Primary schools teach programming on screens, and teachers want pupils from about eight years old to see their code move something. They need a small two-legged walking robot, sold as a kit, that a pupil can build and program. It should walk and turn on a desk, look about, wave, notice a hand ahead of it, hear, speak and show a coloured light. Pupils should see the working parts without opening it. They will also twist its limbs by hand.

It is a mid-priced product: schools buy class sets, so cost matters, but a robot that breaks in the first term is no saving. It is used indoors, in the dry. Programs come from class tablets by Bluetooth Low Energy, or through the school's USB micro-B cables.

The maker is a small educational-electronics firm with its own assembly benches. It buys from sheet-metal, machining, moulding, casting and printing shops, board assemblers, spring and rubber makers, and catalogue dealers.

| Need | Target or limit |
|---|---|
| Yearly volume | 3,000 robots |
| Height standing, arms down | 190 mm at most |
| Width over the hands, arms down | 170 mm at most |
| Mass with cells | 310 g |
| Programmable joints | 7 |
| Walking | lifts either foot and turns, on a level desk |
| Lifting | 10 g in each hand, from hanging to overhead |
| Supply | 4.8 V from removable nickel-metal hydride cells of a standard size |
| Cell put in backwards | no harm |
| Access to cells | only with a tool; nothing small comes loose |
| Limb forced by hand | drive unharmed, limb returns to its place |
| Building the kit | small screwdriver, no soldering |

---

**Getting one foot off the desk**

1. **Four joints for the legs.** Two arms and a head that looks about take three of the seven joints, so each leg gets two. Knees would need more. If both leg joints swung fore and aft, the weight would stay midway between the feet. That is 28.5 mm from each ankle axis, while the sole reaches only 18.3 mm inward, so neither foot could lift. Soles reaching 28.5 mm inward would meet at the centre line and block turning. I therefore roll the ankles and yaw the hips. With the centre of gravity about 67 mm above the ankle (an estimate), 9° of lean brings it over the sole and 23° over the ankle. The ankles have ±40° and the hips ±70°.

2. **A stronger servo at the ankles only.** I estimate 0.35 kg all-up. Lifting the body from upright takes 0.35 × 9.81 × 0.0285 = 0.098 N m. A 9 g micro servo stalls at 0.18 N m and holds about 0.07 for long, which is too little. A 14 g metal-geared type in the same case stalls at 0.30 and holds 0.12.
   - Hip, in a wide step at 33° of lean and 40° of yaw: 0.35 × 9.81 × 0.0285 × sin 33° × sin 40° = 0.034 N m.
   - Shoulder: a 12 g arm at about 40 mm and 10 g at 63 mm need 0.011 N m.
   - Neck, shoulders and hips therefore keep the 9 g type. The stronger one throughout would add 25 g.

3. **The leg holds the ankle servo at both ends.** With 0.32 kg above the ankle, tipping toward the toe puts 0.32 × 9.81 × 0.0315 = 0.099 N m across it. A plate on the spline alone would take that over 2.7 mm of engagement, about 37 N. The leg link is a yoke instead, with a splined front plate and a rear trunnion in a rib of the foot. They are some 34 mm apart, so this moment puts only about 3 N on each. The yoke leaves 3.2 mm behind the servo, so that the case can slide back past its own spline during assembly.

**Surviving a child's hands**

4. **A spring ring between servo and limb.** A friction clutch would protect the gears but lose the limb's zero. At neck, shoulders and hips, a hub on the servo and the limb's stem each carry a lug, and a split acetal ring pinches both. Its gap is 0.7 mm narrower than the lugs. At an estimated 19 N/mm that is 13 N at 7 mm, or 0.09 N m. Beyond this it opens, then brings the limb back. The centre screw seats on the hub's spigot alone and leaves the limb 0.3 mm of end play, so clamping friction doesn't hold the limb off its zero.

5. **No ring at the ankles yet.** Hub and spigot stand 13 mm off the servo's cap, against 4 mm for the yoke's plate. The foot would grow by about 9 mm. The ankles rely on their metal gears, and that is a known gap. They must get rings too, but of spring steel: acetal ones would creep, and with their 7 mm radius would strike the foot's floor, 6.2 mm below the axis. They should open at about 0.15 N m, half the servo's 0.30 and half as much again as lifting the body takes. Whether such a ring fits there, and whether the longer feet still clear each other in a turn, has to be worked out.

**Filling the torso from one side**

6. **Servos pressed into the back shell.** Screws through the servos' ears would run up, down, left and right, where no driver reaches inside a shell. All five torso axes lie in one plane, 9 mm behind the seam. Each servo drops into ribs whose small beads are crushed as it seats. A chassis plate, its rear face level with the servos' fronts, closes over them. It also carries the board.

7. **Clear where the work happens.** The belly, chassis plate and feet are clear polycarbonate, so pupils see the board, the ankle drives and the output ends of the five torso servos. A white ABS plate would save 1.6 g but largely hide those five; through the clear one, 7 to 11 mm of each servo's case shows past the board's edge. Two screws release the belly.

8. **Senses.** The ultrasonic ranger's two cans serve as eyes and turn with the head, ±90°. A 34 mm speaker sits behind 81 holes in the belly. Three tubes there hold the microphone, guide a driver to the volume trimmer and show the LED. The radio's antenna end stands 6 mm past the board's edge.

**Power a pupil can't get wrong**

9. **Four AAA cells in the back.** Four AA cells would add about 60 g, and at 4 × 14.5 = 58 mm wide, plus walls, they would run into the switch and USB socket. At each plus end a 4.4 mm window passes only the cell's pip and holds a reversed cell 0.5 mm off the contact. The cover's two screws carry washers that keep them in it.

10. **Current kept within the plug.** The board limits the servos to 2.4 A (2.1 to 2.6), which two stalled ankles at 1.2 A each reach. With 0.4 A for the logic that makes up to 3.0 A, the power plug's whole rating, so the logic's draw has to be measured before release. At 3 A through 0.46 ohm the supply sags to 3.4 V, and an ankle then stalls at about 0.30 × 3.4 / 4.8 = 0.21 N m. A step-up converter keeps the controller alive through that.

11. **Leads that pay out.** Servo leads come forward at the bottom of the plate to seven headers. Each ankle lead runs behind the yoke, leaves at the heel and loops up into the torso. The ranger's lead loops inside the head.

**Making 28 mouldings a robot**

That is 84,000 pieces a year in 16 designs. Printing would save the tools but gives neither clear walls nor a steady spring ring at that count. All are injection moulded.
- ABS: back shell, battery cover, head, arms, hands. Torso and head walls are 1.7 mm, arms 1.6 mm, to save mass.
- Clear PC: belly, chassis plate and feet. Each foot splits lengthwise, and left and right are mirrored, so the feet need four designs.
- Acetal: leg links, hubs and rings, for spring and for running unlubricated.
- Shells part at their seams and draw straight. Only the leg link and the hand need a slide.
- FR4 board, assembled outside. Servos, ranger, speaker, switch, sockets, contacts and screws are bought.

**Building it**

The factory presses in contacts and hot inserts, solders switch, USB and cell leads in the open back shell, solders the ranger's socket, fits speaker and microphone in the belly, puts the captive screws in the battery cover and centres the servos. The pupil then does the rest:
1. Put hub, ring, limb and centre screw on each of the five torso servos.
2. Slide the ankle servos into the yokes, screw them and close the feet.
3. Plug the lead into the ranger and close the head over it, then close the arms over the hands.
4. Press the five limbs into the back shell and lay the leads.
5. Pass the power and USB plugs through the plate and screw it down.
6. Screw on the board and plug in.
7. Fit the belly, cells and cover, then trim until both soles lie flat.

For service, the belly, board and plate come off from the front and each limb lifts out with its servo.

**Check against the brief**

- Volume: met by moulding, at most 15,000 pieces a year from one mould.
- Height: met, 8.5 + 30 + 48.5 + 63.5 + 18.7 = 169 mm of 190.
- Width: met, 2 × (44.5 + 18.2 + 12.4) = about 150 mm of 170.
- Mass: missed. The estimate is 351 g, 41 g over. Shells thin enough to save that would break sooner, so I ask the buyer: may the robot weigh 351 g, plus the 8 g or so (an estimate) that ankle rings and longer feet add?
- Seven joints: met, one neck and two each of shoulders, hips and ankles; so are looking about (±90°) and waving (180°).
- Walking: to be tested. The ankle has 0.12 N m at the full 4.8 V for a load of 0.098, or 0.100 with that 8 g more, so little is left as the cells sag, and the servo ratings are class figures to confirm on a sample. With every joint working, 2.4 A leaves 3.7 V, at which an ankle stalls at about 0.23 N m: if the sample then lifts too slowly or overheats, the ankles need a stronger servo.
- Lifting: torque met by calculation, 0.011 against 0.07 N m; the grip doesn't clamp, so whether a load stays in it is to be tested.
- Supply and reversed cell: met, 4 × 1.2 = 4.8 V from AAA cells, and a reversed one stays 0.5 mm off its contact.
- Access to cells: a tool is needed, as asked; whether the washers keep the screws in the cover over many changes is to be tested.
- Forced limbs: to be tested at neck, shoulders and hips, where a ring twisted past about 6° passes on more than the servo's stall torque of 0.18 N m; if gears strip, those servos must be metal-geared too. Missed at the ankles.
- Building: met for screwdriver and soldering, given the factory's share; whether pupils can press in the servos and lay the leads is to be tested.
- Visible workings: met for the board, the ankle drives and the output ends of the five torso servos, which show through the clear plate around the board; the rest of those servos lies behind the board.
- Noticing a hand, hearing, speaking and light: to be tested.
- USB and Bluetooth: both fitted; loading programs is to be tested. USB carries data only; cells charge outside.
- Lasting the first term: not shown; gear wear, ring creep and falls off a desk have to be tested.
- Cost: not costed; moulds, bought parts and bench work have yet to be priced.

Still open: creep may halve a ring's grip to 0.045 N m. That still holds a walking hip, but not one yawed its full 70° at 33° of lean, which needs 0.050, or at 40°, which needs 0.059. The controller must limit yaw in a lean, or the hips need steel rings.

Trade-offs I accept:
- Play on the spigot lets a limb rock about 1.6° each way.
- There are no brakes; without power only gear friction holds a pose.

To the buyer: the model that follows still has bare ankles. I can't release it until the ankles have their rings and you have accepted the mass.

design.py (build123d, millimetres) builds the pieces and their assembly, and ends with product, the parts list, where each made piece names the folder of its shop programs. Its other words: bodies: what moves as one, the first standing still; joins: how the copies of a body hold; joints: a tree, each at 0 in the pose drawn; holds_by: the pair that keeps a setting, or hand, or load; flexible: thin and springy; stops: copies that meet at the end of a range; cables: drawn only; order: each copy with the way it comes from, and how far; show: about six seconds of the product at work; yearly: how many are made in a year; spec: the ratings, loads, sizes and flows of such a product; drives: what moves each axis; tools: tool points with their payload; balances: it walks, flies, swims or balances. Part 1 of 3:

FILE: design.py
"""Desktop biped teaching robot: seven micro servos in moulded shells."""
import math
from bisect import bisect
from collections import namedtuple
from functools import cache
from itertools import accumulate

from build123d import *


ROLL_LEFT, TOE_OUT_LEFT = 33, 40
ROLL_RIGHT, TOE_OUT_RIGHT = 4, 10
LIFT_LEFT, LIFT_RIGHT = 180, 75
HEAD_TURN = -7
ANKLE_RANGE, HIP_RANGE, NECK_RANGE, ARM_RANGE = 40, 70, 90, 180

# Axes. Torso sizes: x to the robot's left, y backward from the seam, z up from the belly screws
AXES_Y = 9
NECK_Z = 41  # top of the neck servo's cap
SHOULDER_X, SHOULDER_Z = 44.5, 23
HIP_X, HIP_Z = 28.5, -48.5
LEG_LENGTH = 30  # hip servo's cap to the ankle axis
ANKLE_HEIGHT = 8.5

# Micro servo, from the top of its cap; the body lies along +x. The 9 g type and the ankles' metal-geared one have the same case
SERVO_NEAR, SERVO_FAR, SERVO_WIDTH = -5.9, 16.9, 12.2
SERVO_TOP, SERVO_SEAM, SERVO_BOTTOM = -4, -22, -26
FLANGE_TOP, FLANGE_UNDER, FLANGE_EAR, FLANGE_HOLES = -7.8, -10.3, 4.7, 27.8
SPLINE_D, SPLINE_ROOT, SPLINE_TEETH, SPLINE_LENGTH = 4.8, 4.3, 20, 3
SPLINE_PLAY = 0.06
CAP_GAP = 0.3
SEAT_PLAY, RIB = 0.1, 1.2
# The seats in the back shell stand clear of the servo, and half-round beads on them are crushed by it
SEAT_Y, SEAT_GAP, SEAT_DRAFT, EAR_RIB, BEAD_D, BEAD_CRUSH = 4.4, 0.25, 0.55, 1.5, 1, 0.1

# Servo saver: the link's stem turns freely on the hub's spigot, under the flange of a screw that seats on the spigot alone.
# A split ring pinches a lug of each, and is drawn as moulded, its gap RING_SPREAD narrower than they are. Spread by them (19 N/mm, 23 MPa), it holds 0.09 N m,
# and about half of that after years; a hip walks with 0.034 and an arm lifts 0.01. Beyond that it gives 0.015 N m a degree, 6 degrees at the servo's stall (46 MPa),
# and brings the link back against 0.01 N m of friction at most
SAVER_D, SAVER_FACE, SAVER_COLLAR, STEM_D = 7.4, 5.5, 10.6, 9.8
LUG_WIDTH, LUG_REACH, LUG_LEAD = 2.4, 7.2, (0.5, 0.9)
RING_D, RING_WIDTH, RING_PLAY, RING_SPREAD, RING_JAW = 14, 5.5, 0.2, 0.7, 6.6
SPIGOT_D, SPIGOT_LENGTH, SPIGOT_ROOT, SPIGOT_PLAY, END_PLAY, SAVER_FLANGE = 4.4, 7.5, 0.3, 0.2, 0.3, 6
STEM_FLOOR = SPIGOT_LENGTH - END_PLAY

# Screws: diameter, clearance hole, pilot in plastic
SMALL, BOARD_SCREW, MEDIUM, LARGE = 2, 2.2, 2.3, 2.6
CLEARANCE = {SMALL: 2.3, BOARD_SCREW: 2.6, MEDIUM: 2.6, LARGE: 2.9}
PILOT = {SMALL: 1.65, BOARD_SCREW: 1.8, MEDIUM: 1.9, LARGE: 2.15}

# Mouldings
INSIDE_RADIUS, ROOT_RADIUS = 0.8, 0.6  # between two walls, and where a ring, tube or boss stands on one
NOTCH_DRAFT = 3  # the mould's halves shut on each other along a notch's sides

# Torso shells
WALL, SHELL_DRAFT, SHELL_EDGE = 1.7, 2, 6
TORSO_TOP, TORSO_BOTTOM = 44.8, -52.6
TORSO_WIDE, TORSO_WIDE_Z = 47.3, -28
ROOF_RADIUS, SIDE_RADIUS, FLOOR_RADIUS = 175, 400, 240
TORSO_TOP_CORNER, TORSO_BOTTOM_CORNER = 7.5, 20
LIP, LIP_HEIGHT, LIP_PLAY = 0.8, 1.5, 0.1
BELLY_DEPTH, BELLY_SPHERE, BELLY_CROWN_Z = 33, 88, -10
BACK_DEPTH = 23
TUBE_X, TUBE_D, TUBE_BORE, TUBE_END, TUBE_FLOOR, TUBE_BOSS, TUBE_WEB = 39.8, 8.4, 5.8, -0.5, 2, 5.3, 6.4
SPEAKER_Z, SPEAKER_D, SPEAKER_FRONT, SPEAKER_BACK = -6.5, 34, -27.8, -22
SPEAKER_RING, SPEAKER_LUG_X = 1.4, 20
GRILLE_ROWS, GRILLE_PITCH, GRILLE_HOLE = (3, 5, 7, 9, 11, 11, 11, 9, 7, 5, 3), 3, 1.7
MIC_AT, TRIMMER_AT, LED_AT = (-22.4, 20), (-10.4, 16), (0, 20)
MIC_D, MIC_HEIGHT, PORT_END = 6, 2.7, -18
PORTS = (MIC_AT, 8.4, 5.2), (TRIMMER_AT, 6.4, 4.2), (LED_AT, 7.6, 5.4)  # place, outside, bore
RING_NOTCH = RING_D + 1.6
SHOULDER_NOTCH = 13.5, 30.5
HEAD_LEAD_NOTCH, ANKLE_LEAD_NOTCH = (7, 21), (16, 10)  # width, depth

# Chassis plate and main board
PLATE_FRONT, PLATE_BACK = 1.2, AXES_Y - SERVO_WIDTH / 2
PLATE_TOP, PLATE_BOTTOM = (38.2, 36), (42, -43)
PLATE_SCREWS = [(side * x, z) for x, z in ((25.4, 33), (37.5, -28.5)) for side in (-1, 1)]
PLATE_PLAY = 0.15  # on the belly screws' posts, which locate the plate
WIRE_HOLE_X, WIRE_HOLE_Z, WIRE_HOLE = 34.8, -13.3, 9.2
WIRE_SLOT = 9, 7  # runs on from the hole under the board, so that a JST PHR-4 and an XHP-2 plug pass
LEAD_NOTCH = 12, 6.5
BOARD_WIDTH, BOARD_TOP, BOARD_BOTTOM, BOARD_THICK, BOARD_FRONT = 67.5, 26.3, -34.2, 1.6, -4.7
BOARD_BACK = BOARD_FRONT + BOARD_THICK
BOARD_SCREWS = [(x, z) for z in (22.5, -22.5) for x in (-30, 30)]
HEADER_X, HEADER_Z = [7.5 * k for k in range(-3, 4)], -29.5
HEADER_PITCH, HEADER_BASE, HEADER_PIN, HEADER_TIP, PLUG_HEIGHT = 2.54, 2.5, 0.64, 8.5, 14
RADIO_AT, RADIO_SIZE = (18.5, 23), (11.5, 19.5)
# JST sockets: x, z, series, ways, whether the row stands upright
SOCKETS = {"ranger": (-10.4, 23.6, "PH", 4, False), "mic": (-30.3, 14.8, "PH", 2, True), "speaker": (-30.3, 6, "PH", 2, True),
           "power": (29.3, 14.8, "XH", 2, True), "usb": (30.3, 3.5, "PH", 4, True)}
Series = namedtuple("Series", "pitch pin tip depth offset socket_height mated_height")
JST = {"PH": Series(2, 0.5, 5.2, 4.5, 0.55, 6, 8), "XH": Series(2.5, 0.64, 6, 5.75, 0.5, 7, 9.8)}
WIRE, POWER_WIRE = 1.1, 1.4  # AWG 26, and AWG 22 with thin insulation
SERVO_OUTLET = SERVO_SEAM - WIRE / 2  # the lead leaves the case's near end, in a notch of the bottom cover

# Battery bay for four AAA nickel cells (IEC HR03, 43.3 to 44.5 long, pip 3.8 across and 0.8 high at least), with its cover and contacts
CELL_D, CELL_LENGTH, CELL_PITCH, CELL_Y = 10.3, 44.3, 10.8, 22.3
CELL_X = [CELL_PITCH * (k - 1.5) for k in range(4)]
CELL_PLUS = [1, -1, 1, -1]  # each cell's plus end: 1 up, -1 down
BAY_Z, BAY_WIDTH, BAY_LENGTH = -11.2, 4 * CELL_PITCH, 50
BAY_WALL, BAY_FLOOR, BAY_RIM = 1.4, 17, 31
FINGER_GAP, FINGER_SILL = 30, 24
SIGN_Z, SIGN_SIZE, SIGN_DEPTH = 17, (5, 1), 0.3
COVER_WALL, COVER_PLAY, COVER_RIB_Y, COVER_RIB_Z = 1.6, 0.3, 27.8, 10
INSERT_D, INSERT_LENGTH, INSERT_BOSS = 3, 4, 6
COVER_SCREWS = [BAY_Z + side * (BAY_LENGTH / 2 + 6.2) for side in (-1, 1)]
# A washer grips each cover screw's thread and rides up with it in the room under the ear, so that the screw stays in the cover
EAR_D, EAR_HEIGHT, EAR_FLOOR, EAR_ROOM = 7, 5, 1.3, 4.4
KEEPER_D, KEEPER_BORE, KEEPER_THICK = 4, 1.7, 0.3
# Stock push-in contacts: a button for plus, and for minus a conical spring, 7 long when free, that presses 3.2 N on the shortest cell and 5.3 N on the longest
STRIP, CONTACT_WIDTH, CONTACT_HEIGHT = 0.3, 9, 2 * (CELL_Y - BAY_FLOOR)
BARB, BARB_PITCH = 0.35, 5.4
BUTTON_D, BUTTON_HEIGHT = 3.4, 1
COIL_WIRE, COIL_BASE, COIL_TIP, COIL_TURNS = 0.6, 6.8, 3.2, 4
COIL_LENGTH = BAY_LENGTH - CELL_LENGTH - BUTTON_HEIGHT - 2 * STRIP + 0.2  # drawn 0.2 into the cell
TAIL_WIDTH, TAIL_LENGTH, TAIL_HOLE, TAIL_HOLE_Y = 2.6, 5, 1.2, -3.6
# The barbs bite 0.2 into the ends of their slot. At a plus end the window passes only the pip, and holds a reversed cell 0.5 off the button
CONTACT_SLOT, CONTACT_PLAY, HOLDER_DEPTH, HOLDER_HEIGHT, PLUS_WINDOW, MINUS_WINDOW = 0.55, 0.2, 1.8, 9.5, 4.4, 7.6

# Power switch and USB socket in the back
PANEL_X, PANEL_Z, PANEL_Y = 32.5, -10.5, 16
SWITCH_HOLES, USB_HOLES = 19, 15
SWITCH_BODY, SWITCH_PINS, SWITCH_TRAVEL, SWITCH_KNOB = (6.6, 12.7, 6.4), 4.7, 3, 3

# Head, from the neck axis at eye level
EYE_Z, EYE_PITCH, EYE_HOLE, CAN_D, CAN_LENGTH, CAN_PROUD = 63.5, 26, 16.8, 16, 12, 4.5
HEAD_FRONT, HEAD_BACK, HEAD_EDGE, HEAD_DRAFT = -27, 18, 2.2, 1
HEAD_FLOOR, HEAD_CROWN = -13.5, 18.7
HEAD_CHIN, HEAD_WIDE, HEAD_TEMPLE, HEAD_BROW = 25.6, 31.8, (27.4, 11), (26.8, 14.9)
HEAD_SCREWS = (-11, -8.5), (11, -8.5)
HEAD_SLOT, HEAD_SLOT_Y = (10.6, 5.2), 10.6  # passes a JST PHR-4 plug
RANGER_SIZE, RANGER_THICK, RANGER_ROW = (45, 20), 1.6, -8.5
RANGER_FRONT = HEAD_FRONT - CAN_PROUD + CAN_LENGTH

# Arm, along x from the shoulder axis, z outward: x, y from, y to, z from, z to, fullness, seam
ARM_ROWS = [(-10, -7.6, 7.6, -7.6, 7.6, 3.4, 0), (4, -7.6, 7.6, -7.6, 7.6, 3.4, 0), (21, -7.6, 7.6, -7.6, 7.4, 3.4, 0),
            (37, -8.3, 8.3, -7.4, 9.2, 3.4, 0.9), (54, -9, 9, -6.9, 11.3, 3.4, 2.2)]
ARM_ENDS = dict(start=(5, "flat"), end=(1.4, "flat"))
ARM_WALL, ARM_SEAM = 1.6, 18.2  # the seam, from the servo's cap
ARM_SCREW_X, ARM_BORE, ARM_MOUTH, ARM_PEG_X, ARM_PEG = 41, 5, 6.8, 11, 2.4
WRIST_X, WRIST_Z, WRIST_TILT = ARM_ROWS[-1][0], ARM_ROWS[-1][6], 4
WRIST_NECK, WRIST_FLANGE, WRIST_LENGTH = 4.6, (1.6, 7, 7.4), 2
# Hand, along x from the wrist, its fingers either side of y
HAND_ROWS = [(0.1, -8.5, 8.5, -8.5, 8.5, 3, 0), (5, -9.1, 9.1, -8.8, 8.8, 2.9, 0), (20.5, -9.5, 9.5, -8.9, 8.9, 2.7, 0)]
HAND_DOME, GRIP_X, GRIP_D, GRIP_MOUTH, FINGER_EDGE = 11, 9.3, 9, 6.6, 0.9

# Leg link, from the ankle axis: a yoke over the ankle servo
ANKLE_CAP_Y = -12.7
YOKE_FRONT, YOKE_FRONT_INSIDE, YOKE_REAR_INSIDE, YOKE_REAR = -16.8, ANKLE_CAP_Y - CAP_GAP, 16.5, 18.6
YOKE_EYE, YOKE_WIDE, YOKE_WIDE_Z, BRIDGE_WIDE, BRIDGE_UNDER, BRIDGE_TOP = 4.7, 5.7, 8.5, 4.9, 12.6, 15
YOKE_BLEND = 1.4
TRUNNION_D, TRUNNION_BORE, TRUNNION_END = 7.6, 5.2, 21.2

# Left foot, from the ankle axis, x outward
FOOT_SEAM, FOOT_WIDTH, FOOT_HEIGHT, FOOT_FULL = 5.5, 47.6, 28, 2.15
TOE, HEEL = (-31.5, 22, 2.1), (33, 20, 2.6)  # tip, length of the rounding, fullness
FOOT_WALL, FOOT_FLOOR, FOOT_DRAFT = 1.6, -SERVO_WIDTH / 2 - SEAT_PLAY, 1.3
HOOD_FRONT, HOOD_REAR, HOOD_TOP, HOOD_END, HOOD_SILL = -19.3, 20.9, 17.7, -11.8, 5
LEG_SLOT, LEG_SLOT_END = 16.4, 23.5
FOOT_SCREWS = (-22, 3), (26.5, -0.5)  # toe; heel
FOOT_BOSS, FOOT_TUBE, FOOT_SPIGOT, FOOT_HEAD_SEAT = 4.8, 7.1, 1, 2.8
FOOT_RIBS = [ANKLE_CAP_Y - FLANGE_TOP - SEAT_PLAY - RIB, ANKLE_CAP_Y - FLANGE_UNDER + SEAT_PLAY, 3.2, 7.6]
BEARING_RIB, BEARING_TOP = (YOKE_REAR + 0.4, YOKE_REAR + 2), 6
# The servo's lead keeps out of the yoke's swing: it runs back through a slot in the bearing rib, and up to a notch in the heel's seam
LEAD_X, LEAD_SLOT = -11.5, 4
HEEL_NOTCH_Y, HEEL_NOTCH = 22.5, (3, 5)  # width, depth


# ---------------------------------------------------------------- features

def slope(degrees):
    return math.tan(math.radians(degrees))


def rod(tip, root, d, draft=0):
    """A round boss or core pin, d across at its tip and growing toward its root."""
    run = Vector(root) - Vector(tip)
    plane = Plane(tip, z_dir=run)
    if not draft:
        return Solid.make_cylinder(d / 2, run.length, plane)
    return Solid.make_cone(d / 2, d / 2 + run.length * slope(draft), run.length, plane)


def block(xs, ys, zs):
    low, high = Vector(min(xs), min(ys), min(zs)), Vector(max(xs), max(ys), max(zs))
    return Solid.make_box(*(high - low), Plane(low))


def rib(xs, ys, zs, along, draft=0.6):
    """A rib or core blade. Along its axis the pair is (tip, root); the other pairs hold at the tip."""
    spans, k = [xs, ys, zs], "XYZ".index(along)
    ends = []
    for level, grow in zip(spans[k], (0, abs(spans[k][1] - spans[k][0]) * slope(draft))):
        (a0, a1), (b0, b1) = [(min(s) - grow, max(s) + grow) for s in (spans[(k + 1) % 3], spans[(k + 2) % 3])]
        corners = [(level, a, b) for a, b in ((a0, b0), (a1, b0), (a1, b1), (a0, b1))]
        ends.append(Wire.make_polygon([c[-k:] + c[:-k] for c in corners]))
    return Solid.make_loft(ends, ruled=True)


def notch(plane, width, depth, radius, length):
    """A notch in a shell's rim, open toward -y of its plane, with drafted sides."""
    flare = (depth + 3) * slope(NOTCH_DRAFT)
    with BuildPart() as cutter:
        with BuildSketch(plane) as outline:
            Polygon((-width / 2 - flare, -3), (width / 2 + flare, -3), (width / 2, depth), (-width / 2, depth), align=None)
            fillet(outline.vertices().group_by(Axis.Y)[-1], radius)
        extrude(amount=length)
    return cutter.part


def room_about(form, fittings, rooted=lambda edge: True):
    """The room inside a shell, less the fittings that stand in it. Their roots are rounded: all, or the edges that rooted picks."""
    with BuildPart() as room:
        add(form)
        add(fittings, mode=Mode.SUBTRACT)
        fillet(room.edges(Select.NEW).filter_by(rooted), ROOT_RADIUS)
    return room.part


def spline(z0, z1, play=0):
    """The servo's serrated output."""
    radii = (SPLINE_D + play) / 2, (SPLINE_ROOT + play) / 2
    points = [Vector(radii[k % 2], 0, z0).rotate(Axis.Z, k * 180 / SPLINE_TEETH) for k in range(2 * SPLINE_TEETH)]
    return Solid.extrude(Face(Wire.make_polygon(points)), (0, 0, z1 - z0))


def lug(tip, root):
    """A lug in the ring's gap, toward +x; its tip is tapered to spread the ring."""
    half, (inset, run) = LUG_WIDTH / 2, LUG_LEAD
    knee = tip + math.copysign(run, root - tip)
    side = [(half - inset, tip), (half, knee), (half, root)]
    outline = Wire.make_polygon([(3, y, z) for y, z in (*side, *[(-y, z) for y, z in side[::-1]])])
    return Solid.extrude(Face(outline), (LUG_REACH - 3, 0, 0))


def stem(length):
    """A link's half of the servo saver, standing on the hub's face with its lug toward +x."""
    seat = RING_WIDTH / 2 + RING_PLAY
    with BuildPart() as part:
        Cylinder(SAVER_D / 2, seat, rotation=(0, 0, 180), align=(Align.CENTER, Align.CENTER, Align.MIN))
        chamfer(part.edges().sort_by(Axis.Z)[0], 0.3)
        add(Rot(0, 0, 180) * rod((0, 0, seat), (0, 0, length), STEM_D, 0.6))
        add(lug(0, seat))
        add(rib((3, LUG_REACH), (-LUG_WIDTH / 2, LUG_WIDTH / 2), (seat, length), "Z", 1))
    return part.part


def stem_pad():
    """The boss inside a shell that lengthens the stem's bore, under the screw's flange"""
    return rod((0, 0, STEM_FLOOR), (0, 0, STEM_FLOOR - 2.5), SAVER_FLANGE + 1.6, 1)


def stem_bore(more=0):
    """The stem's bearing on the hub's spigot, with its lead-in"""
    d = SPIGOT_D + SPIGOT_PLAY + 2 * more
    return rod((0, 0, STEM_FLOOR), (0, 0, 0), d, 0.5).fuse(rod((0, 0, 0.4), (0, 0, 0), d, 45))


def section(x, y0, y1, z0, z1, n, mid, slope, side):
    """The outline across X at x: y0 to y1 wide at height mid, z0 to z1 high. n: 2 an ellipse, 3 full, 6 nearly square; (above, below) if they differ. Both halves lean in from mid by slope, the draft."""
    y, half, edges = (y0 + y1) / 2, (y1 - y0) / 2, []
    for high, power in zip((z1 - mid, z0 - mid), n if isinstance(n, tuple) else (n, n)):
        if abs(high) < 1e-6:
            edges.append(Edge.make_line((x, y1, mid), (x, y0, mid)))
            continue
        lean = min(slope * abs(high), 0.6 * half)
        turns = [k * math.pi / 400 for k in range(401)]
        rise = [abs(math.sin(t)) ** (2 / power) if 0 < k < 400 else 0 for k, t in enumerate(turns)]
        fine = [Vector(x, y + (half - lean * r) * math.copysign(abs(math.cos(t)) ** (2 / power), math.cos(t)), mid + high * r) for t, r in zip(turns, rise)]
        run = [0, *accumulate((b - a).length for a, b in zip(fine, fine[1:]))]
        spots = [(bisect(run, s := run[-1] * k / 12) - 1, s) for k in range(1, 12)]
        points = [fine[0], *(fine[i] + (fine[i + 1] - fine[i]) * ((s - run[i]) / (run[i + 1] - run[i])) for i, s in spots), fine[-1]]
        ways = [Vector(0, -lean, way * high).normalized() * (run[-1] / 12) for way in (1, -1)]
        edges.append(Edge.make_spline(points, ways, parameters=list(range(13)), scale=False))
    return Wire([edges[side < 0], Edge.make_line((x, y0, mid), (x, y1, mid))] if side else edges)


def rounded(s, depth, how):
    """Rows that close the end s over depth: a "dome", a barrel about "y" or "z" (which narrows at its tip, for draft), or "flat" with an edge of that radius."""
    x, y0, y1, z0, z1, n, mid = s
    y, out = (y0 + y1) / 2, []
    for f in (0.12, 0.2, 0.3, 0.4, 0.5, 0.6, 0.7, 0.8, 0.87, 0.93, 0.97, 0.99, 1):
        fy, fz = {"dome": (f, f), "y": (1, f), "z": (f, 1 - (1 - f) ** 4 * 1.3), "flat": (1, 1)}[how]
        edge = abs(depth) * (1 - f) * (how == "flat")
        out.append((x + depth * (1 - math.sqrt(1 - f * f)), y + (y0 - y) * fy + edge, y + (y1 - y) * fy - edge, mid + (z0 - mid) * fz + edge, mid + (z1 - mid) * fz - edge, n, mid))
    return out


def even(rows):
    """Rows at even steps, on curves that pass through the given ones and never overshoot them: a loft through uneven sections bulges."""
    flat = [(*r[:5], *(r[5] if isinstance(r[5], tuple) else (r[5], r[5])), r[6]) for r in rows]
    steps = [math.hypot(b[0] - a[0], max(abs(v - u) for u, v in zip(a[1:5], b[1:5]))) for a, b in zip(flat, flat[1:])]
    rates = [[(v - u) / h for u, v in zip(a, b)] for a, b, h in zip(flat, flat[1:], steps)]
    slopes = [rates[0], *([2 * p * q / (p + q) if p * q > 0 else 0 for p, q in zip(a, b)] for a, b in zip(rates, rates[1:])), rates[-1]]
    out, count = [], min(max(round(sum(steps) / 15), 20), 40)
    for i in range(count):
        s, k = i * sum(steps) / (count - 1), 0
        while k < len(steps) - 1 and s > steps[k]:
            s, k = s - steps[k], k + 1
        t, h = s / steps[k], steps[k]
        r = [(1 + 2 * t) * (1 - t) ** 2 * a + t * (1 - t) ** 2 * h * p + t * t * (3 - 2 * t) * b + t * t * (t - 1) * h * q for a, b, p, q in zip(flat[k], flat[k + 1], slopes[k], slopes[k + 1])]
        out.append((*r[:5], (r[5], r[6]), r[7]))
    return out


def laid(rows, wall, start, end, past):
    rows = [(*r[:5], r[5] if len(r) > 5 else 2.5, r[6] if len(r) > 6 else (r[3] + r[4]) / 2) for r in rows]
    if wall:
        slope = lambda k, i: (rows[min(k + 1, len(rows) - 1)][i] - rows[max(k - 1, 0)][i]) / (rows[min(k + 1, len(rows) - 1)][0] - rows[max(k - 1, 0)][0])
        rows = [(r[0], *(r[i] + wall * math.hypot(1, slope(k, i)) * (1 if i % 2 else -1) for i in range(1, 5)), *r[5:]) for k, r in enumerate(rows)]
    for way, how in ((1, start), (-1, end)):
        first, rest = (rows[0], rows[1:]) if way > 0 else (rows[-1], rows[-2::-1])
        first = (first[0] + way * (wall if how else -past * bool(wall)), *first[1:])
        rows = ((rounded(first, way * max(how[0] - wall, 1), how[1]) if how else [first]) + rest)[::way]
    return even(rows)


def body(rows, wall=0.0, start=None, end=None, side=0, past=1.0, draft=1.5, at=Plane.XY):
    """A smooth solid along X through rows (x, y0, y1, z0, z1, n, mid); n and mid may be left off; mid = z0 (a flat bottom) is for solid bodies with square or dome ends only.
    start, end: (depth, "dome", "y", "z" or "flat") closes that end inside the first or last x, round or with an edge radius, and the next row lies further in than depth; None cuts it square and leaves it open.
    With wall: the room inside, which runs past an open end. side: 1 or -1 gives only what lies above or below mid; a room then reaches 1 past it, so that a half shell is the one less the other. at: where X, Y and Z lie."""
    rows = [(*r[:6], r[6] - side * bool(wall)) for r in laid(rows, wall, start, end, past)]
    near = [(rows[max(k - 1, 0)], rows[min(k + 1, len(rows) - 1)]) for k in range(len(rows))]
    steep = [min(math.hypot(1, max(abs(b[1] - a[1]), abs(b[2] - a[2])) / (b[0] - a[0])), 4) for a, b in near]
    return Solid.make_loft([at * section(*r, math.tan(math.radians(draft)) * s, side) for r, s in zip(rows, steep)])


# ---------------------------------------------------------------- torso

NECK_SEAT = Plane((0, AXES_Y, NECK_Z), (1, 0, 0), (0, 0, 1)).location
SHOULDER_SEATS = [Plane((side * SHOULDER_X, AXES_Y, SHOULDER_Z), (0, 0, -1), (side, 0, 0)).location for side in (1, -1)]
HIP_SEATS = [Plane((side * HIP_X, AXES_Y, HIP_Z), (-side, 0, 0), (0, 0, -1)).location for side in (1, -1)]
SERVO_SEATS = [NECK_SEAT, *SHOULDER_SEATS, *HIP_SEATS]


def torso_prism(inset, depth):
    """The seam's outline, set in by inset and drawn along y with the shells' draft."""
    with BuildPart() as prism:
        with BuildSketch() as outline:
            Rectangle(120, 120)
            for reach, radius, angle, level in ((TORSO_TOP, ROOF_RADIUS, 90, 0), (-TORSO_BOTTOM, FLOOR_RADIUS, -90, 0),
                                                (TORSO_WIDE, SIDE_RADIUS, 0, TORSO_WIDE_Z), (TORSO_WIDE, SIDE_RADIUS, 180, TORSO_WIDE_Z)):
                with Locations(Pos(0, level) * Rot(0, 0, angle + 180) * Pos(radius - reach, 0)):
                    Circle(radius - inset, mode=Mode.INTERSECT)
            fillet(outline.vertices().group_by(Axis.Y)[-1], TORSO_TOP_CORNER - inset)
            fillet(outline.vertices().group_by(Axis.Y)[0], TORSO_BOTTOM_CORNER - inset)
        extrude(amount=abs(depth), dir=(0, 0, 1))
        draft(prism.faces().filter_by(GeomType.CYLINDER), Plane.XY, SHELL_DRAFT)
    return Rot(0, 0, 180 if depth > 0 else 0) * Rot(90, 0, 0) * prism.part


@cache
def belly_form(inset):
    with BuildPart() as form:
        add(torso_prism(inset, -BELLY_DEPTH - 2))
        with Locations((0, BELLY_SPHERE - BELLY_DEPTH, BELLY_CROWN_Z)):
            Sphere(BELLY_SPHERE - inset, rotation=(0, 0, 90), mode=Mode.INTERSECT)
        fillet(form.faces().filter_by(GeomType.SPHERE)[0].edges(), SHELL_EDGE - inset)
    return form.part


@cache
def back_form(inset):
    with BuildPart() as form:
        add(torso_prism(inset, BACK_DEPTH - inset))
        fillet(form.faces().sort_by(Axis.Y)[-1].edges(), SHELL_EDGE - inset)
    return form.part


def tube_bores(more=0):
    return [rod((side * TUBE_X, TUBE_END - TUBE_FLOOR + more, 0), (side * TUBE_X, -BELLY_DEPTH, 0), TUBE_BORE + 2 * more, 1) for side in (1, -1)]


def belly_tube(side):
    """A screw tube, with the web that ties it to the side wall."""
    with BuildPart() as tube:
        with BuildSketch(Plane.XZ.offset(-TUBE_END)) as outline:
            with Locations((side * TUBE_X, 0)):
                Circle(TUBE_D / 2)
            with Locations((side * (TUBE_X + 5), 0)):
                Rectangle(10, TUBE_WEB)
            fillet(outline.vertices().filter_by(lambda v: TUBE_X < abs(v.X) < TUBE_X + TUBE_D / 2), 1.5)
        extrude(amount=BELLY_DEPTH, taper=-1)
        add(block((side * (TUBE_X + TUBE_D / 2 - ROOT_RADIUS), side * 60), (TUBE_END - 1.2, 0), (-6, 6)), mode=Mode.SUBTRACT)
    return tube.part


def make_belly():
    deep = -BELLY_DEPTH - 1
    with BuildPart() as ring:
        add(rod((0, SPEAKER_BACK, SPEAKER_Z), (0, deep, SPEAKER_Z), SPEAKER_D + 0.5 + 2 * SPEAKER_RING, 1))
        for side in (1, -1):
            add(rod((side * SPEAKER_LUG_X, SPEAKER_BACK, SPEAKER_Z), (side * SPEAKER_LUG_X, deep, SPEAKER_Z), 4.6, 1))
        add(rod((0, deep - 1, SPEAKER_Z), (0, SPEAKER_BACK, SPEAKER_Z), SPEAKER_D + 0.1, 1), mode=Mode.SUBTRACT)
    ports = [rod((x, PORT_END, z), (x, deep, z), outside, 1) for (x, z), outside, _ in PORTS]
    speaker_seats = [Pos(0, 0, SPEAKER_Z) * Rot(0, angle, 0) * rib((15.6, SPEAKER_D / 2 + 0.8), (SPEAKER_FRONT, deep), (-1, 1), "Y", 1) for angle in (45, 135, 225, 315)]
    room = room_about(belly_form(WALL), [ring.part, *ports, belly_tube(1), belly_tube(-1)], lambda edge: edge.center().Y < TUBE_END - TUBE_FLOOR)
    with BuildPart() as belly:
        add(belly_form(0))
        add(room.cut(*speaker_seats), mode=Mode.SUBTRACT)
        rebate = torso_prism(WALL - LIP - LIP_PLAY, -LIP_HEIGHT - LIP_PLAY)
        add(rebate.cut(torso_prism(WALL + 0.1, -5), *[rod((side * TUBE_X, 1, 0), (side * TUBE_X, -5, 0), TUBE_D + 0.4) for side in (1, -1)]), mode=Mode.SUBTRACT)
        with BuildSketch(Plane.XZ.offset(-SPEAKER_FRONT)):
            for row, count in enumerate(GRILLE_ROWS):
                with Locations((0, SPEAKER_Z + GRILLE_PITCH * (row - len(GRILLE_ROWS) // 2))), GridLocations(GRILLE_PITCH, 0, count, 1):
                    Circle(GRILLE_HOLE / 2)
        extrude(amount=6, mode=Mode.SUBTRACT)
        add([rod((x, deep, z), (x, PORT_END, z), bore - 0.2, 0.6) for (x, z), _, bore in PORTS], mode=Mode.SUBTRACT)
        add(rod((MIC_AT[0], PORT_END - MIC_HEIGHT, MIC_AT[1]), (MIC_AT[0], PORT_END, MIC_AT[1]), MIC_D + 0.2), mode=Mode.SUBTRACT)
        add(tube_bores(), mode=Mode.SUBTRACT)
        for side in (1, -1):
            add(rod((side * TUBE_X, 1, 0), (side * TUBE_X, -5, 0), CLEARANCE[LARGE]), mode=Mode.SUBTRACT)
            add(rod((side * SPEAKER_LUG_X, SPEAKER_BACK - 5.6, SPEAKER_Z), (side * SPEAKER_LUG_X, SPEAKER_BACK, SPEAKER_Z), PILOT[SMALL], 0.5), mode=Mode.SUBTRACT)
    return belly.part


def back_notches(reach=10):
    """Openings in the back shell's rim, which run outward by reach: neck, head lead, ankle leads, hips, shoulders."""
    roof, floor = Plane((0, 0, NECK_Z - 3), (1, 0, 0), (0, 0, 1)), Plane((0, 0, HIP_Z + 4), (-1, 0, 0), (0, 0, -1))
    depth, low, high = AXES_Y + RING_NOTCH / 2, *SHOULDER_NOTCH
    return [notch(roof, RING_NOTCH, depth, RING_NOTCH / 2 - 0.5, reach), notch(roof, HEAD_LEAD_NOTCH[0], HEAD_LEAD_NOTCH[1], 1.5, reach),
            notch(floor, *ANKLE_LEAD_NOTCH, 3, reach),
            *[notch(floor.shift_origin((side * HIP_X, 0, HIP_Z + 4)), RING_NOTCH, depth, RING_NOTCH / 2 - 0.5, reach) for side in (1, -1)],
            *[notch(Plane((side * (SHOULDER_X - 5), 0, (low + high) / 2), (0, 0, -side), (side, 0, 0)), high - low, AXES_Y + SERVO_WIDTH / 2 + 0.5, 1, reach) for side in (1, -1)]]


def bay_box(more, ys, draft=0.6):
    x, z = BAY_WIDTH / 2 + more, BAY_LENGTH / 2 + more
    return rib((-x, x), ys, (BAY_Z - z, BAY_Z + z), "Y", draft)


def rounded_bay(more, ys, radius, draft=0.6):
    """The bay's outline, rounded on all edges but those of its root."""
    with BuildPart() as box:
        add(bay_box(more, ys, draft))
        fillet(box.edges().filter_by(lambda e: abs(e.center().Y - ys[1]) > 0.1), radius)
    return box.part


# Contacts: the cells that each touches, and its end of the bay (1 top, -1 bottom)
BRIDGE_CONTACTS = ((0, 1), -1), ((1, 2), 1), ((2, 3), -1)
END_CONTACT, SPRING_CONTACT = ((0,), 1), ((3,), 1)


def contact_x(cells):
    return sum(CELL_X[k] for k in cells) / len(cells)


def contact_holder(end):
    """The step at an end of the bay, with a slot for each contact and a window for each cell"""
    wall, down, up = BAY_Z + end * BAY_LENGTH / 2, (BAY_FLOOR + HOLDER_HEIGHT, BAY_FLOOR - 1), (BAY_FLOOR, BAY_RIM)
    with BuildPart() as holder:
        add(rib((-BAY_WIDTH, BAY_WIDTH), down, (wall + end, wall - end * HOLDER_DEPTH), "Y"))
        for cells in (cells for cells, at in (*BRIDGE_CONTACTS, END_CONTACT, SPRING_CONTACT) if at == end):
            half = (CONTACT_WIDTH + CELL_PITCH * (len(cells) - 1) + CONTACT_PLAY) / 2
            add(rib((contact_x(cells) - half, contact_x(cells) + half), up, (wall + end * 0.5, wall - end * CONTACT_SLOT), "Y"), mode=Mode.SUBTRACT)
        for x, plus in zip(CELL_X, CELL_PLUS):
            half = (PLUS_WINDOW if plus == end else MINUS_WINDOW) / 2
            add(rib((x - half, x + half), up, (wall, wall - end * 2 * HOLDER_DEPTH), "Y"), mode=Mode.SUBTRACT)
    return holder.part


def bay_room():
    """The cells' room, less the cell ribs and the contacts' holders, with each cell's polarity sunk in the floor"""
    with BuildPart() as room:
        add(bay_box(0, (BAY_FLOOR, BAY_RIM + 1)))
        fillet(room.edges().group_by(Axis.Y)[1], ROOT_RADIUS)  # no larger, for the contacts' barbs pass these corners
        for x in (-CELL_PITCH, 0, CELL_PITCH):
            add(rib((x - RIB / 2, x + RIB / 2), (BAY_FLOOR + 2.5, BAY_FLOOR - 1), (BAY_Z - 14, BAY_Z + 14), "Y", 1), mode=Mode.SUBTRACT)
        add([contact_holder(end) for end in (1, -1)], mode=Mode.SUBTRACT)
        sides = room.edges().filter_by(lambda e: abs(e.center().X) > BAY_WIDTH / 2 - 0.1)
        fillet(sides.filter_by(lambda e: e.center().Y < BAY_FLOOR + HOLDER_HEIGHT - 1), INSIDE_RADIUS)
        with BuildSketch(Plane.XZ.offset(-BAY_FLOOR)):
            for x, plus in zip(CELL_X, CELL_PLUS):
                with Locations((x, BAY_Z + SIGN_Z), (x, BAY_Z - SIGN_Z)):
                    Rectangle(*SIGN_SIZE)
                with Locations((x, BAY_Z + plus * SIGN_Z)):
                    Rectangle(*SIGN_SIZE, rotation=90)
        extrude(amount=SIGN_DEPTH)
    return room.part


def servo_seat(seat):
    """Ribs from the back wall: at each end of the servo a slot for its ear, with three beads, and a saddle whose crest the plate's screws crush"""
    wall, floor = BACK_DEPTH - WALL + 0.5, AXES_Y + SERVO_WIDTH / 2 + SEAT_GAP
    under, over, sunk = FLANGE_UNDER - SEAT_GAP, FLANGE_TOP + SEAT_GAP, BEAD_D / 2 - BEAD_CRUSH
    spot = lambda x, z: (seat * Pos(x, 0, z)).position

    def fin(x0, z0, x1, z1, tip=SEAT_Y):
        a, b = spot(x0, z0), spot(x1, z1)
        return rib((a.X, b.X), (tip, wall), (a.Z, b.Z), "Y", SEAT_DRAFT)

    def bead(x, z):
        a = spot(x, z)
        with BuildPart() as pin:
            add(rod((a.X, SEAT_Y + 0.2, a.Z), (a.X, wall, a.Z), BEAD_D - 2 * (AXES_Y - SEAT_Y) * slope(SEAT_DRAFT), SEAT_DRAFT))
            chamfer(pin.edges().sort_by(Axis.Y)[0], 0.35)
        return pin.part

    saddle = SERVO_NEAR + 4, SERVO_FAR - 3, FLANGE_UNDER - 3.5
    parts = [fin(saddle[0], saddle[2] - RIB / 2, saddle[1], saddle[2] + RIB / 2, floor + 0.2),
             rod(*[spot(x, saddle[2]) + Vector(0, SERVO_WIDTH / 2 + sunk, 0) for x in saddle[:2]], BEAD_D)]
    for face, out in ((SERVO_NEAR, -1), (SERVO_FAR, 1)):
        end = face + out * SEAT_GAP
        parts += [fin(end, under - 5, end + out * RIB, under), fin(end, over, end + out * 2.4, over + EAR_RIB), fin(end, under, end + out * RIB, over, floor),
                  bead(face + out * sunk, under - 2), bead(end + out * RIB / 2, FLANGE_UNDER - sunk), bead(end + out * RIB / 2, FLANGE_TOP + sunk)]
        if seat is not NECK_SEAT or out < 0:  # under the neck servo's far ear lies the left shoulder servo's lead
            parts.append(fin(end, under - RIB, end + out * 3.6, under))
    return parts


def insert_holes(more=0):
    return [rod((0, BACK_DEPTH - 7, z), (0, BACK_DEPTH + 1, z), INSERT_D + 2 * more) for z in COVER_SCREWS]


PANEL_SCREWS = [(side * PANEL_X, PANEL_Z + k * holes / 2) for side, holes in ((-1, SWITCH_HOLES), (1, USB_HOLES)) for k in (1, -1)]


def make_back_shell():
    inside, wall_y = BACK_DEPTH + 1, BACK_DEPTH - WALL
    with BuildPart() as fittings:
        for side in (1, -1):
            add(rod((side * TUBE_X, PLATE_FRONT, 0), (side * TUBE_X, inside, 0), TUBE_BOSS, 0.6))
            add(rib((side * (TUBE_X + 1.5), side * 50), (PLATE_BACK + 1, inside), (-0.6, 0.6), "Y"))
        for x, z in PANEL_SCREWS:
            add(rod((x, PANEL_Y, z), (x, inside, z), 4, 1))
        for x, z in PLATE_SCREWS:
            add(rod((x, PLATE_BACK, z), (x, inside, z), 4, 0.6))
        for z in COVER_SCREWS:
            add(rod((0, BACK_DEPTH - 5, z), (0, inside, z), INSERT_BOSS, 1))
        for seat in SERVO_SEATS:
            add(servo_seat(seat))
    room = room_about(back_form(WALL), rounded_bay(BAY_WALL, (BAY_FLOOR - BAY_WALL, inside), BAY_WALL))
    with BuildPart() as back:
        add(back_form(0))
        add(rounded_bay(BAY_WALL, (BAY_RIM, BACK_DEPTH - 1), ROOT_RADIUS))
        fillet(back.edges(Select.NEW), ROOT_RADIUS)
        add(room.cut(*fittings.solids()), mode=Mode.SUBTRACT)
        for side in (1, -1):  # the posts' ends lead the plate in
            post = rod((side * TUBE_X, TUBE_END, 0), (side * TUBE_X, PLATE_FRONT, 0), TUBE_BOSS)
            add(post.chamfer(0.5, None, [post.edges().sort_by(Axis.Y)[0]]))
        lip = torso_prism(WALL - LIP, -LIP_HEIGHT).cut(Pos(0, -LIP_HEIGHT - 1, 0) * torso_prism(WALL - 0.15, LIP_HEIGHT + 2))
        add(lip.cut(*[block((side * 40, side * 50), (-3, 1), (-5.5, 5.5)) for side in (1, -1)]))
        add(back_notches(), mode=Mode.SUBTRACT)
        add(bay_room(), mode=Mode.SUBTRACT)
        add(rib((-BAY_WIDTH, BAY_WIDTH), (FINGER_SILL, BAY_RIM + 1), (BAY_Z - FINGER_GAP / 2, BAY_Z + FINGER_GAP / 2), "Y", 10), mode=Mode.SUBTRACT)
        for cells, end in (END_CONTACT, SPRING_CONTACT):
            x, wall = contact_x(cells), BAY_Z + end * BAY_LENGTH / 2
            add(block((x - TAIL_WIDTH / 2 - 0.4, x + TAIL_WIDTH / 2 + 0.4), (BAY_FLOOR - 3, BAY_FLOOR), (wall, wall - end * 1.5)), mode=Mode.SUBTRACT)
        for side in (1, -1):
            add(rod((side * TUBE_X, wall_y - 2, 0), (side * TUBE_X, TUBE_END, 0), PILOT[LARGE] - 0.25, 0.5), mode=Mode.SUBTRACT)
        for x, z in PANEL_SCREWS:
            add(rod((x, wall_y + 0.4, z), (x, PANEL_Y, z), PILOT[SMALL] - 0.05, 0.5), mode=Mode.SUBTRACT)
        for x, z in PLATE_SCREWS:
            add(rod((x, wall_y - 2, z), (x, PLATE_BACK, z), PILOT[SMALL] - 0.22, 0.5), mode=Mode.SUBTRACT)
        add(insert_holes(), mode=Mode.SUBTRACT)
        with BuildSketch(Plane.XZ.offset(-inside)):
            with Locations((-PANEL_X, PANEL_Z)):
                RectangleRounded(SWITCH_KNOB + 0.8, SWITCH_KNOB + SWITCH_TRAVEL + 0.8, 0.4)
            with Locations((PANEL_X, PANEL_Z)):
                RectangleRounded(3.6, 8.4, 0.8)
        extrude(amount=WALL + 1.5, mode=Mode.SUBTRACT)
    return back.part


def make_chassis_plate():
    with BuildPart() as plate:
        with BuildSketch(Plane.XZ.offset(-PLATE_BACK)) as outline:
            (top_x, top_z), (bottom_x, bottom_z) = PLATE_TOP, PLATE_BOTTOM
            Polygon((-bottom_x, bottom_z), PLATE_BOTTOM, PLATE_TOP, (-top_x, top_z), align=None)
            fillet(outline.vertices().group_by(Axis.Y)[-1], 4)
            fillet(outline.vertices().group_by(Axis.Y)[0], 9)
            with Locations((-TUBE_X, 0), (TUBE_X, 0)):
                Circle(TUBE_BOSS / 2 + PLATE_PLAY, mode=Mode.SUBTRACT)
            with Locations((-WIRE_HOLE_X, WIRE_HOLE_Z), (WIRE_HOLE_X, WIRE_HOLE_Z)):
                Circle(WIRE_HOLE / 2, mode=Mode.SUBTRACT)
            with Locations((WIRE_HOLE_X - WIRE_SLOT[0] / 2, WIRE_HOLE_Z)):
                RectangleRounded(*WIRE_SLOT, 1, mode=Mode.SUBTRACT)
            with Locations((0, bottom_z)):
                RectangleRounded(LEAD_NOTCH[0], 2 * LEAD_NOTCH[1], 1.5, mode=Mode.SUBTRACT)
            with Locations(PLATE_SCREWS):
                Circle(CLEARANCE[SMALL] / 2, mode=Mode.SUBTRACT)
        extrude(amount=PLATE_BACK - PLATE_FRONT)
        add([rod((x, BOARD_BACK, z), (x, PLATE_FRONT, z), 5, 1) for x, z in BOARD_SCREWS])
        add(rib((-14, 14), (BOARD_BACK, PLATE_FRONT), (HEADER_Z + 5, HEADER_Z + 5 + RIB), "Y", 1))  # bears the push on the plugs
        add([rod((x, PLATE_BACK, z), (x, BOARD_BACK, z), PILOT[BOARD_SCREW] - 0.05, 0.5) for x, z in BOARD_SCREWS], mode=Mode.SUBTRACT)
    return plate.part


def cover_form(inset):
    top = BAY_RIM + 0.2 + COVER_WALL - inset
    return rounded_bay(BAY_WALL + COVER_PLAY + COVER_WALL - inset, (top, BACK_DEPTH), INSIDE_RADIUS + COVER_WALL - inset, 1.5)


def ear_rooms(more=0):
    return [rod((0, BACK_DEPTH + EAR_HEIGHT - EAR_FLOOR + more, z), (0, BACK_DEPTH, z), EAR_ROOM + 2 * more, 1) for z in COVER_SCREWS]


def make_battery_cover():
    with BuildPart() as cover:
        add(cover_form(0))
        for z in COVER_SCREWS:
            add(rod((0, BACK_DEPTH + EAR_HEIGHT, z), (0, BACK_DEPTH, z), EAR_D, 1.5))
            add(rod((0, BACK_DEPTH + EAR_HEIGHT, z), (0, BACK_DEPTH, z), CLEARANCE[SMALL]), mode=Mode.SUBTRACT)
        add(ear_rooms(), mode=Mode.SUBTRACT)
        add(cover_form(COVER_WALL), mode=Mode.SUBTRACT)
        mouth = cover.faces().sort_by(Axis.Y)[0].inner_wires().sort_by(SortBy.LENGTH)[-1]
        chamfer(mouth.edges(), COVER_PLAY)  # leads it over the bay, and clears the bay's rounded root
        for z in (BAY_Z - COVER_RIB_Z, BAY_Z + COVER_RIB_Z):  # these keep the cells down
            add(rib((-CELL_X[3] - 3, CELL_X[3] + 3), (COVER_RIB_Y, BAY_RIM + 0.5), (z - 0.55, z + 0.55), "Y"))
    return cover.part


def make_main_board():
    with BuildPart() as board:
        with BuildSketch():
            with Locations((0, (BOARD_TOP + BOARD_BOTTOM) / 2)):
                Rectangle(BOARD_WIDTH, BOARD_TOP - BOARD_BOTTOM)
            with Locations(BOARD_SCREWS):
                Circle(CLEARANCE[BOARD_SCREW] / 2, mode=Mode.SUBTRACT)
        extrude(amount=BOARD_THICK)
    return board.part


# ---------------------------------------------------------------- servo saver

def make_saver_hub():
    ring_seat, top = SAVER_FACE - RING_WIDTH / 2, SAVER_FACE + SPIGOT_LENGTH
    with BuildPart() as hub:
        add(Rot(0, 0, 180) * rod((0, 0, ring_seat), (0, 0, SAVER_FACE), SAVER_D))
        chamfer(hub.edges().sort_by(Axis.Z)[-1], 0.3)
        add(rod((0, 0, top), (0, 0, SAVER_FACE), SPIGOT_D, 0.5))
        fillet(hub.edges().filter_by(GeomType.CIRCLE).group_by(Axis.Z)[-2].sort_by(SortBy.RADIUS)[0], SPIGOT_ROOT)
        chamfer(hub.edges().sort_by(Axis.Z)[-1], 0.3)
        add(Rot(0, 0, 180) * rod((0, 0, ring_seat), (0, 0, CAP_GAP), SAVER_COLLAR, 1))
        add(lug(SAVER_FACE, ring_seat))
        add(rib((3, LUG_REACH), (-LUG_WIDTH / 2, LUG_WIDTH / 2), (ring_seat, CAP_GAP), "Z", 1))
        add(spline(0, SPLINE_LENGTH, SPLINE_PLAY), mode=Mode.SUBTRACT)
        add(rod((0, 0, CAP_GAP + 0.4), (0, 0, CAP_GAP), SPLINE_ROOT, 45), mode=Mode.SUBTRACT)
        add(rod((0, 0, top), (0, 0, 0), CLEARANCE[SMALL] - 0.1, 0.5), mode=Mode.SUBTRACT)
    return hub.part

def make_saver_ring():
    low, high, bore = SAVER_FACE - RING_WIDTH / 2, SAVER_FACE + RING_WIDTH / 2, (SAVER_D + RING_PLAY) / 2
    with BuildPart() as ring:
        with BuildSketch(Plane.XZ) as wall:
            Polygon((bore, low), (RING_D / 2, low), (RING_D / 2 - RING_WIDTH * slope(1), high), (bore, high), align=None)
            chamfer(wall.vertices(), 0.3)
        revolve()
        with BuildSketch():  # the gap widens toward the bore, so that the jaws bear at the rim
            jaw = (LUG_WIDTH - RING_SPREAD) / 2
            side = [(bore - 1, LUG_WIDTH / 2 + 0.1), (RING_JAW, jaw), (RING_D, jaw)]
            Polygon(*[(x, -y) for x, y in side], *side[::-1], align=None)
        extrude(amount=high, mode=Mode.SUBTRACT)
    return ring.part


# ---------------------------------------------------------------- head

def head_plan(inset, way, height):
    """The front and back of the head, drafted away from the seam."""
    top = way * height
    shrink = inset + height * slope(HEAD_DRAFT)
    return rib((-40, 40), (HEAD_FRONT + shrink, HEAD_BACK - shrink), (top, 0), "Z", HEAD_DRAFT)


@cache
def head_form(inset, way):
    """The upper (1) or lower (-1) half of the head."""
    chin, wide = (HEAD_CHIN, HEAD_FLOOR), (HEAD_WIDE, 0)
    other, edge = lambda p: (-p[0], p[1]), max(HEAD_EDGE, inset + INSIDE_RADIUS)
    with BuildPart() as form:
        with BuildSketch(Plane.XZ) as face:
            with BuildLine():
                if way > 0:
                    for turn in (tuple, other):
                        TangentArc(turn(wide), turn(HEAD_TEMPLE), tangent=turn((-slope(3), 1)))
                        Line(turn(HEAD_TEMPLE), turn(HEAD_BROW))
                    ThreePointArc(HEAD_BROW, (0, HEAD_CROWN), other(HEAD_BROW))
                else:
                    for turn in (tuple, other):
                        TangentArc(turn(wide), turn(chin), tangent=turn((-slope(3), -1)))
                    Line(chin, other(chin))
                Polyline(wide, (HEAD_WIDE, -way * 5), (-HEAD_WIDE, -way * 5), other(wide))
            make_face()
            at = lambda z: face.vertices().filter_by(lambda v: abs(v.Y - z) < 1e-3)
            for z, radius in ((HEAD_BROW[1], edge + 0.1), (HEAD_TEMPLE[1], 2)) if way > 0 else ((HEAD_FLOOR, 4),):
                fillet(at(z), radius)
            if inset:
                offset(amount=-inset)
        extrude(amount=40, both=True)
        add(head_plan(inset, way, 25), mode=Mode.INTERSECT)
        ends = form.faces().filter_by(lambda f: abs(f.normal_at().Y) > 0.9)
        fillet(ends.edges().filter_by(lambda e: abs(e.center().Z) > 0.01), edge - inset)
    return form.part


def head_rim(inset, height):
    """The seam's outline set in by inset, for the lip and its rebate."""
    with BuildPart() as rim:
        with BuildSketch():
            with Locations((0, (HEAD_FRONT + HEAD_BACK) / 2)):
                RectangleRounded(2 * (HEAD_WIDE - inset), HEAD_BACK - HEAD_FRONT - 2 * inset, max(HEAD_EDGE - inset, 0.2))
        extrude(amount=height, taper=3 if inset < WALL else 0)
    return rim.part


def eye_holes():
    return [rod((side * EYE_PITCH / 2, HEAD_FRONT - 2, 0), (side * EYE_PITCH / 2, HEAD_FRONT + WALL + 1, 0), EYE_HOLE) for side in (1, -1)]


def ranger_ribs(way):
    """Two slotted ribs that take the corners of the ranger's board"""
    length, height = RANGER_SIZE
    slot = rib((-30, 30), (RANGER_FRONT - SEAT_PLAY, RANGER_FRONT + RANGER_THICK + SEAT_PLAY), (way * (height / 2 + SEAT_PLAY), 0), "Z", 1)
    return [rib((side * (length / 2 - 2), side * (length / 2 - 2 + RIB)), (RANGER_FRONT - 2.5, RANGER_FRONT + RANGER_THICK + 2.5), (way * 6, way * 20), "Z", 1).cut(slot)
            for side in (1, -1)]


NECK_STEM = Pos(0, 0, NECK_Z + SAVER_FACE - EYE_Z) * Rot(0, 0, -90)
NECK_STEM_LENGTH = HEAD_FLOOR - NECK_STEM.position.Z
HEAD_SEAT_Z, HEAD_JOIN_Z = -4, -2  # where the screws' heads bear, and where the bosses meet


def head_bores(more=0):
    return [rod((x, y, HEAD_SEAT_Z + more), (x, y, HEAD_FLOOR - 1), 4.8 + 2 * more, 1) for x, y in HEAD_SCREWS]


def make_head_lower():
    tubes = [rod((x, y, HEAD_JOIN_Z), (x, y, HEAD_FLOOR), 7.2, 1) for x, y in HEAD_SCREWS]
    with BuildPart() as shell:
        add(head_form(0, -1))
        add(room_about(head_form(WALL, -1), tubes).cut(*ranger_ribs(-1)), mode=Mode.SUBTRACT)
        add(head_rim(WALL - LIP, LIP_HEIGHT).cut(head_rim(WALL, 3), block((-24, 24), (HEAD_FRONT - 1, HEAD_FRONT + 4), (-1, 3))))
        add(eye_holes(), mode=Mode.SUBTRACT)
        add(NECK_STEM * stem(NECK_STEM_LENGTH))
        add(NECK_STEM * stem_pad())
        add(NECK_STEM * stem_bore(), mode=Mode.SUBTRACT)
        add(head_bores(), mode=Mode.SUBTRACT)
        with BuildSketch(Plane.XY.offset(HEAD_FLOOR)):
            with Locations(HEAD_SCREWS):
                Circle(CLEARANCE[MEDIUM] / 2)
            with Locations((0, HEAD_SLOT_Y)):
                RectangleRounded(*HEAD_SLOT, 1)
        extrude(amount=-HEAD_FLOOR, mode=Mode.SUBTRACT)
    return shell.part


def make_head_upper():
    bosses = [rod((x, y, HEAD_JOIN_Z), (x, y, HEAD_CROWN), 2 * MEDIUM, 0.6) for x, y in HEAD_SCREWS]
    with BuildPart() as shell:
        add(head_form(0, 1))
        add(room_about(head_form(WALL, 1), bosses).cut(*ranger_ribs(1)), mode=Mode.SUBTRACT)
        add(head_rim(WALL - LIP - LIP_PLAY, LIP_HEIGHT + LIP_PLAY).cut(*bosses), mode=Mode.SUBTRACT)
        add(eye_holes(), mode=Mode.SUBTRACT)
        for x, y in HEAD_SCREWS:  # the bosses' ends reach past the seam
            add(rod((x, y, HEAD_JOIN_Z), (x, y, 0), 2 * MEDIUM, 0.6))
            add(rod((x, y, HEAD_CROWN - WALL - 2), (x, y, HEAD_JOIN_Z), PILOT[MEDIUM] - 0.25, 0.5), mode=Mode.SUBTRACT)
    return shell.part


# ---------------------------------------------------------------- arm and hand

ARM_STEM = Pos(0, 0, SAVER_FACE - ARM_SEAM)
ARM_INSIDE = ARM_ROWS[1][3]
WRIST = Pos(WRIST_X, 0, WRIST_Z) * Rot(0, -WRIST_TILT, 0)
ARM_SEAT_Z, ARM_JOIN_Z = -2.8, -1


@cache
def arm_form(wall, side):
    return body(ARM_ROWS, wall, side=side, **ARM_ENDS)


def wrist_cuts(side):
    """The wrist face's draft, and the way for the hand's neck."""
    lean = WRIST_TILT + 0.5 if side > 0 else -1
    return [Pos(WRIST_X - 0.1, 0, WRIST_Z) * Rot(0, -lean, 0) * block((0, 5), (-15, 15), (-15, 15)),
            WRIST * rod((1, 0, 0), (-WRIST_LENGTH - 0.2, 0, 0), WRIST_NECK + 0.2)]


def wrist_fittings(side):
    """The wrist's end wall, and two cheeks that keep the hand's flange from turning"""
    lean, play = (WRIST_TILT + 0.5, 0.1) if side > 0 else (-1, 0.3)
    wall = Pos(WRIST_X - WRIST_LENGTH + play, 0, WRIST_Z) * Rot(0, -lean, 0) * block((0, 5), (-15, 15), (-15, 15))
    across = WRIST_FLANGE[2] / 2 + 0.2
    return [wall, *[rib((WRIST_X - 4.4, WRIST_X), (y * across, y * (across + RIB)), (WRIST_Z + side * 0.6, WRIST_Z + side * 12), "Z") for y in (1, -1)]]


def arm_bore(more=0):
    return rod((ARM_SCREW_X, 0, ARM_SEAT_Z + more), (ARM_SCREW_X, 0, -12), ARM_BORE + 2 * more, 2)


def arm_mouth():
    """The rounded mouth of the screw's recess."""
    skin, inner, outer = ARM_ROWS[3][3], ARM_BORE / 2, ARM_MOUTH / 2
    with BuildPart() as mouth:
        with BuildSketch(Plane.XZ):
            with BuildLine():
                RadiusArc((inner, skin + 1), (outer, skin), -1.4)
                Polyline((outer, skin), (outer, skin - 1), (0, skin - 1), (0, skin + 1), (inner, skin + 1))
            make_face()
        revolve()
    return Pos(ARM_SCREW_X, 0, 0) * mouth.part


def make_arm_inner():
    tube = rod((ARM_SCREW_X, 0, ARM_JOIN_Z), (ARM_SCREW_X, 0, -12), 7.6, 1)
    socket = rod((ARM_PEG_X, 0, -0.2), (ARM_PEG_X, 0, -12), ARM_PEG + 2.4, 1)
    with BuildPart() as shell:
        add(arm_form(0, -1))
        add(arm_form(ARM_WALL, -1).cut(tube, socket, *wrist_fittings(-1)), mode=Mode.SUBTRACT)
        add(wrist_cuts(-1), mode=Mode.SUBTRACT)
        add(ARM_STEM * stem(ARM_SEAM - SAVER_FACE + ARM_INSIDE + 1.1))
        add(ARM_STEM * stem_pad())
        add(ARM_STEM * stem_bore(), mode=Mode.SUBTRACT)
        add(arm_bore(), mode=Mode.SUBTRACT)
        add(arm_mouth(), mode=Mode.SUBTRACT)
        add(rod((ARM_SCREW_X, 0, 0), (ARM_SCREW_X, 0, -5), CLEARANCE[MEDIUM]), mode=Mode.SUBTRACT)
        add(rod((ARM_PEG_X, 0, ARM_INSIDE + ARM_WALL + 0.3), (ARM_PEG_X, 0, 0), ARM_PEG + 0.12, 1), mode=Mode.SUBTRACT)
    return shell.part


def make_arm_outer():
    web = rib((ARM_PEG_X - 0.45, ARM_PEG_X + 0.45), (-9, 9), (0.8, 9), "Z")  # braces the peg
    with BuildPart() as shell:
        add(arm_form(0, 1))
        add(arm_form(ARM_WALL, 1).cut(web, *wrist_fittings(1)), mode=Mode.SUBTRACT)
        add(wrist_cuts(1), mode=Mode.SUBTRACT)
        add(rod((ARM_SCREW_X, 0, ARM_JOIN_Z), (ARM_SCREW_X, 0, 8.6), 2 * MEDIUM, 1))
        add(rod((ARM_SCREW_X, 0, 7.6), (ARM_SCREW_X, 0, ARM_JOIN_Z), PILOT[MEDIUM] - 0.1, 0.5), mode=Mode.SUBTRACT)
        add(rod((ARM_PEG_X, 0, -3.5), (ARM_PEG_X, 0, 6.6), ARM_PEG, 1))
    return shell.part


def hand_pockets(end=-6):
    """Pockets that core the palm from the wrist"""
    return [*[rib((4.4, end), (y * 4.3, y * 6.5), (-4, 4), "X", 1) for y in (1, -1)], rod((2.6, 0, 0), (end, 0, 0), 1.9, 1)]


def grip():
    """The round grip and its flaring mouth, widening both ways from the parting."""
    r, mouth = GRIP_D / 2, GRIP_MOUTH / 2
    half = [(-r, 0), (-0.7 * r, 0.7 * r), (0, r), (2.6, r - 0.5), (5.4, mouth), (8, mouth + 0.5), (9.6, mouth + 2.2), (10.6, mouth + 5), (11, 11)]
    sections = []
    for z in (-11, -5, 0, 5, 11):
        grow = 0.003 * z * z
        side = [Vector(GRIP_X + x - grow * (x < 0), y + grow * (y > 0), z) for x, y in half]
        curve = Edge.make_spline([*[Vector(p.X, -p.Y, z) for p in side[:0:-1]], *side])
        sections.append(Wire([curve, *Wire.make_polygon([curve @ 1, (25, 11, z), (25, -11, z), curve @ 0], close=False).edges()]))
    return Solid.make_loft(sections)


def make_hand():
    thick, across, high = WRIST_FLANGE
    with BuildPart() as hand:
        add(body(HAND_ROWS, end=(HAND_DOME, "dome"), draft=0))
        add(grip(), mode=Mode.SUBTRACT)
        fillet(hand.edges().filter_by(lambda e: e.center().X > 3 and e.bounding_box().size.Z > 0.1), FINGER_EDGE)
        for lean in (1, -1):
            add(Pos(0.2, 0, 0) * Rot(0, lean, 0) * block((-3, 0), (-12, 12), (-12, 12)), mode=Mode.SUBTRACT)
        add(rod((1, 0, 0), (-WRIST_LENGTH, 0, 0), WRIST_NECK))
        for way in (1, -1):
            add(rib((-WRIST_LENGTH - thick, -WRIST_LENGTH - 0.06), (-across / 2, across / 2), (way * high / 2, 0), "Z", 1))
        add(hand_pockets(), mode=Mode.SUBTRACT)
    return hand.part


# ---------------------------------------------------------------- leg and foot

LEG_STEM = Pos(0, 0, LEG_LENGTH - SAVER_FACE) * Rot(180, 0, -90)
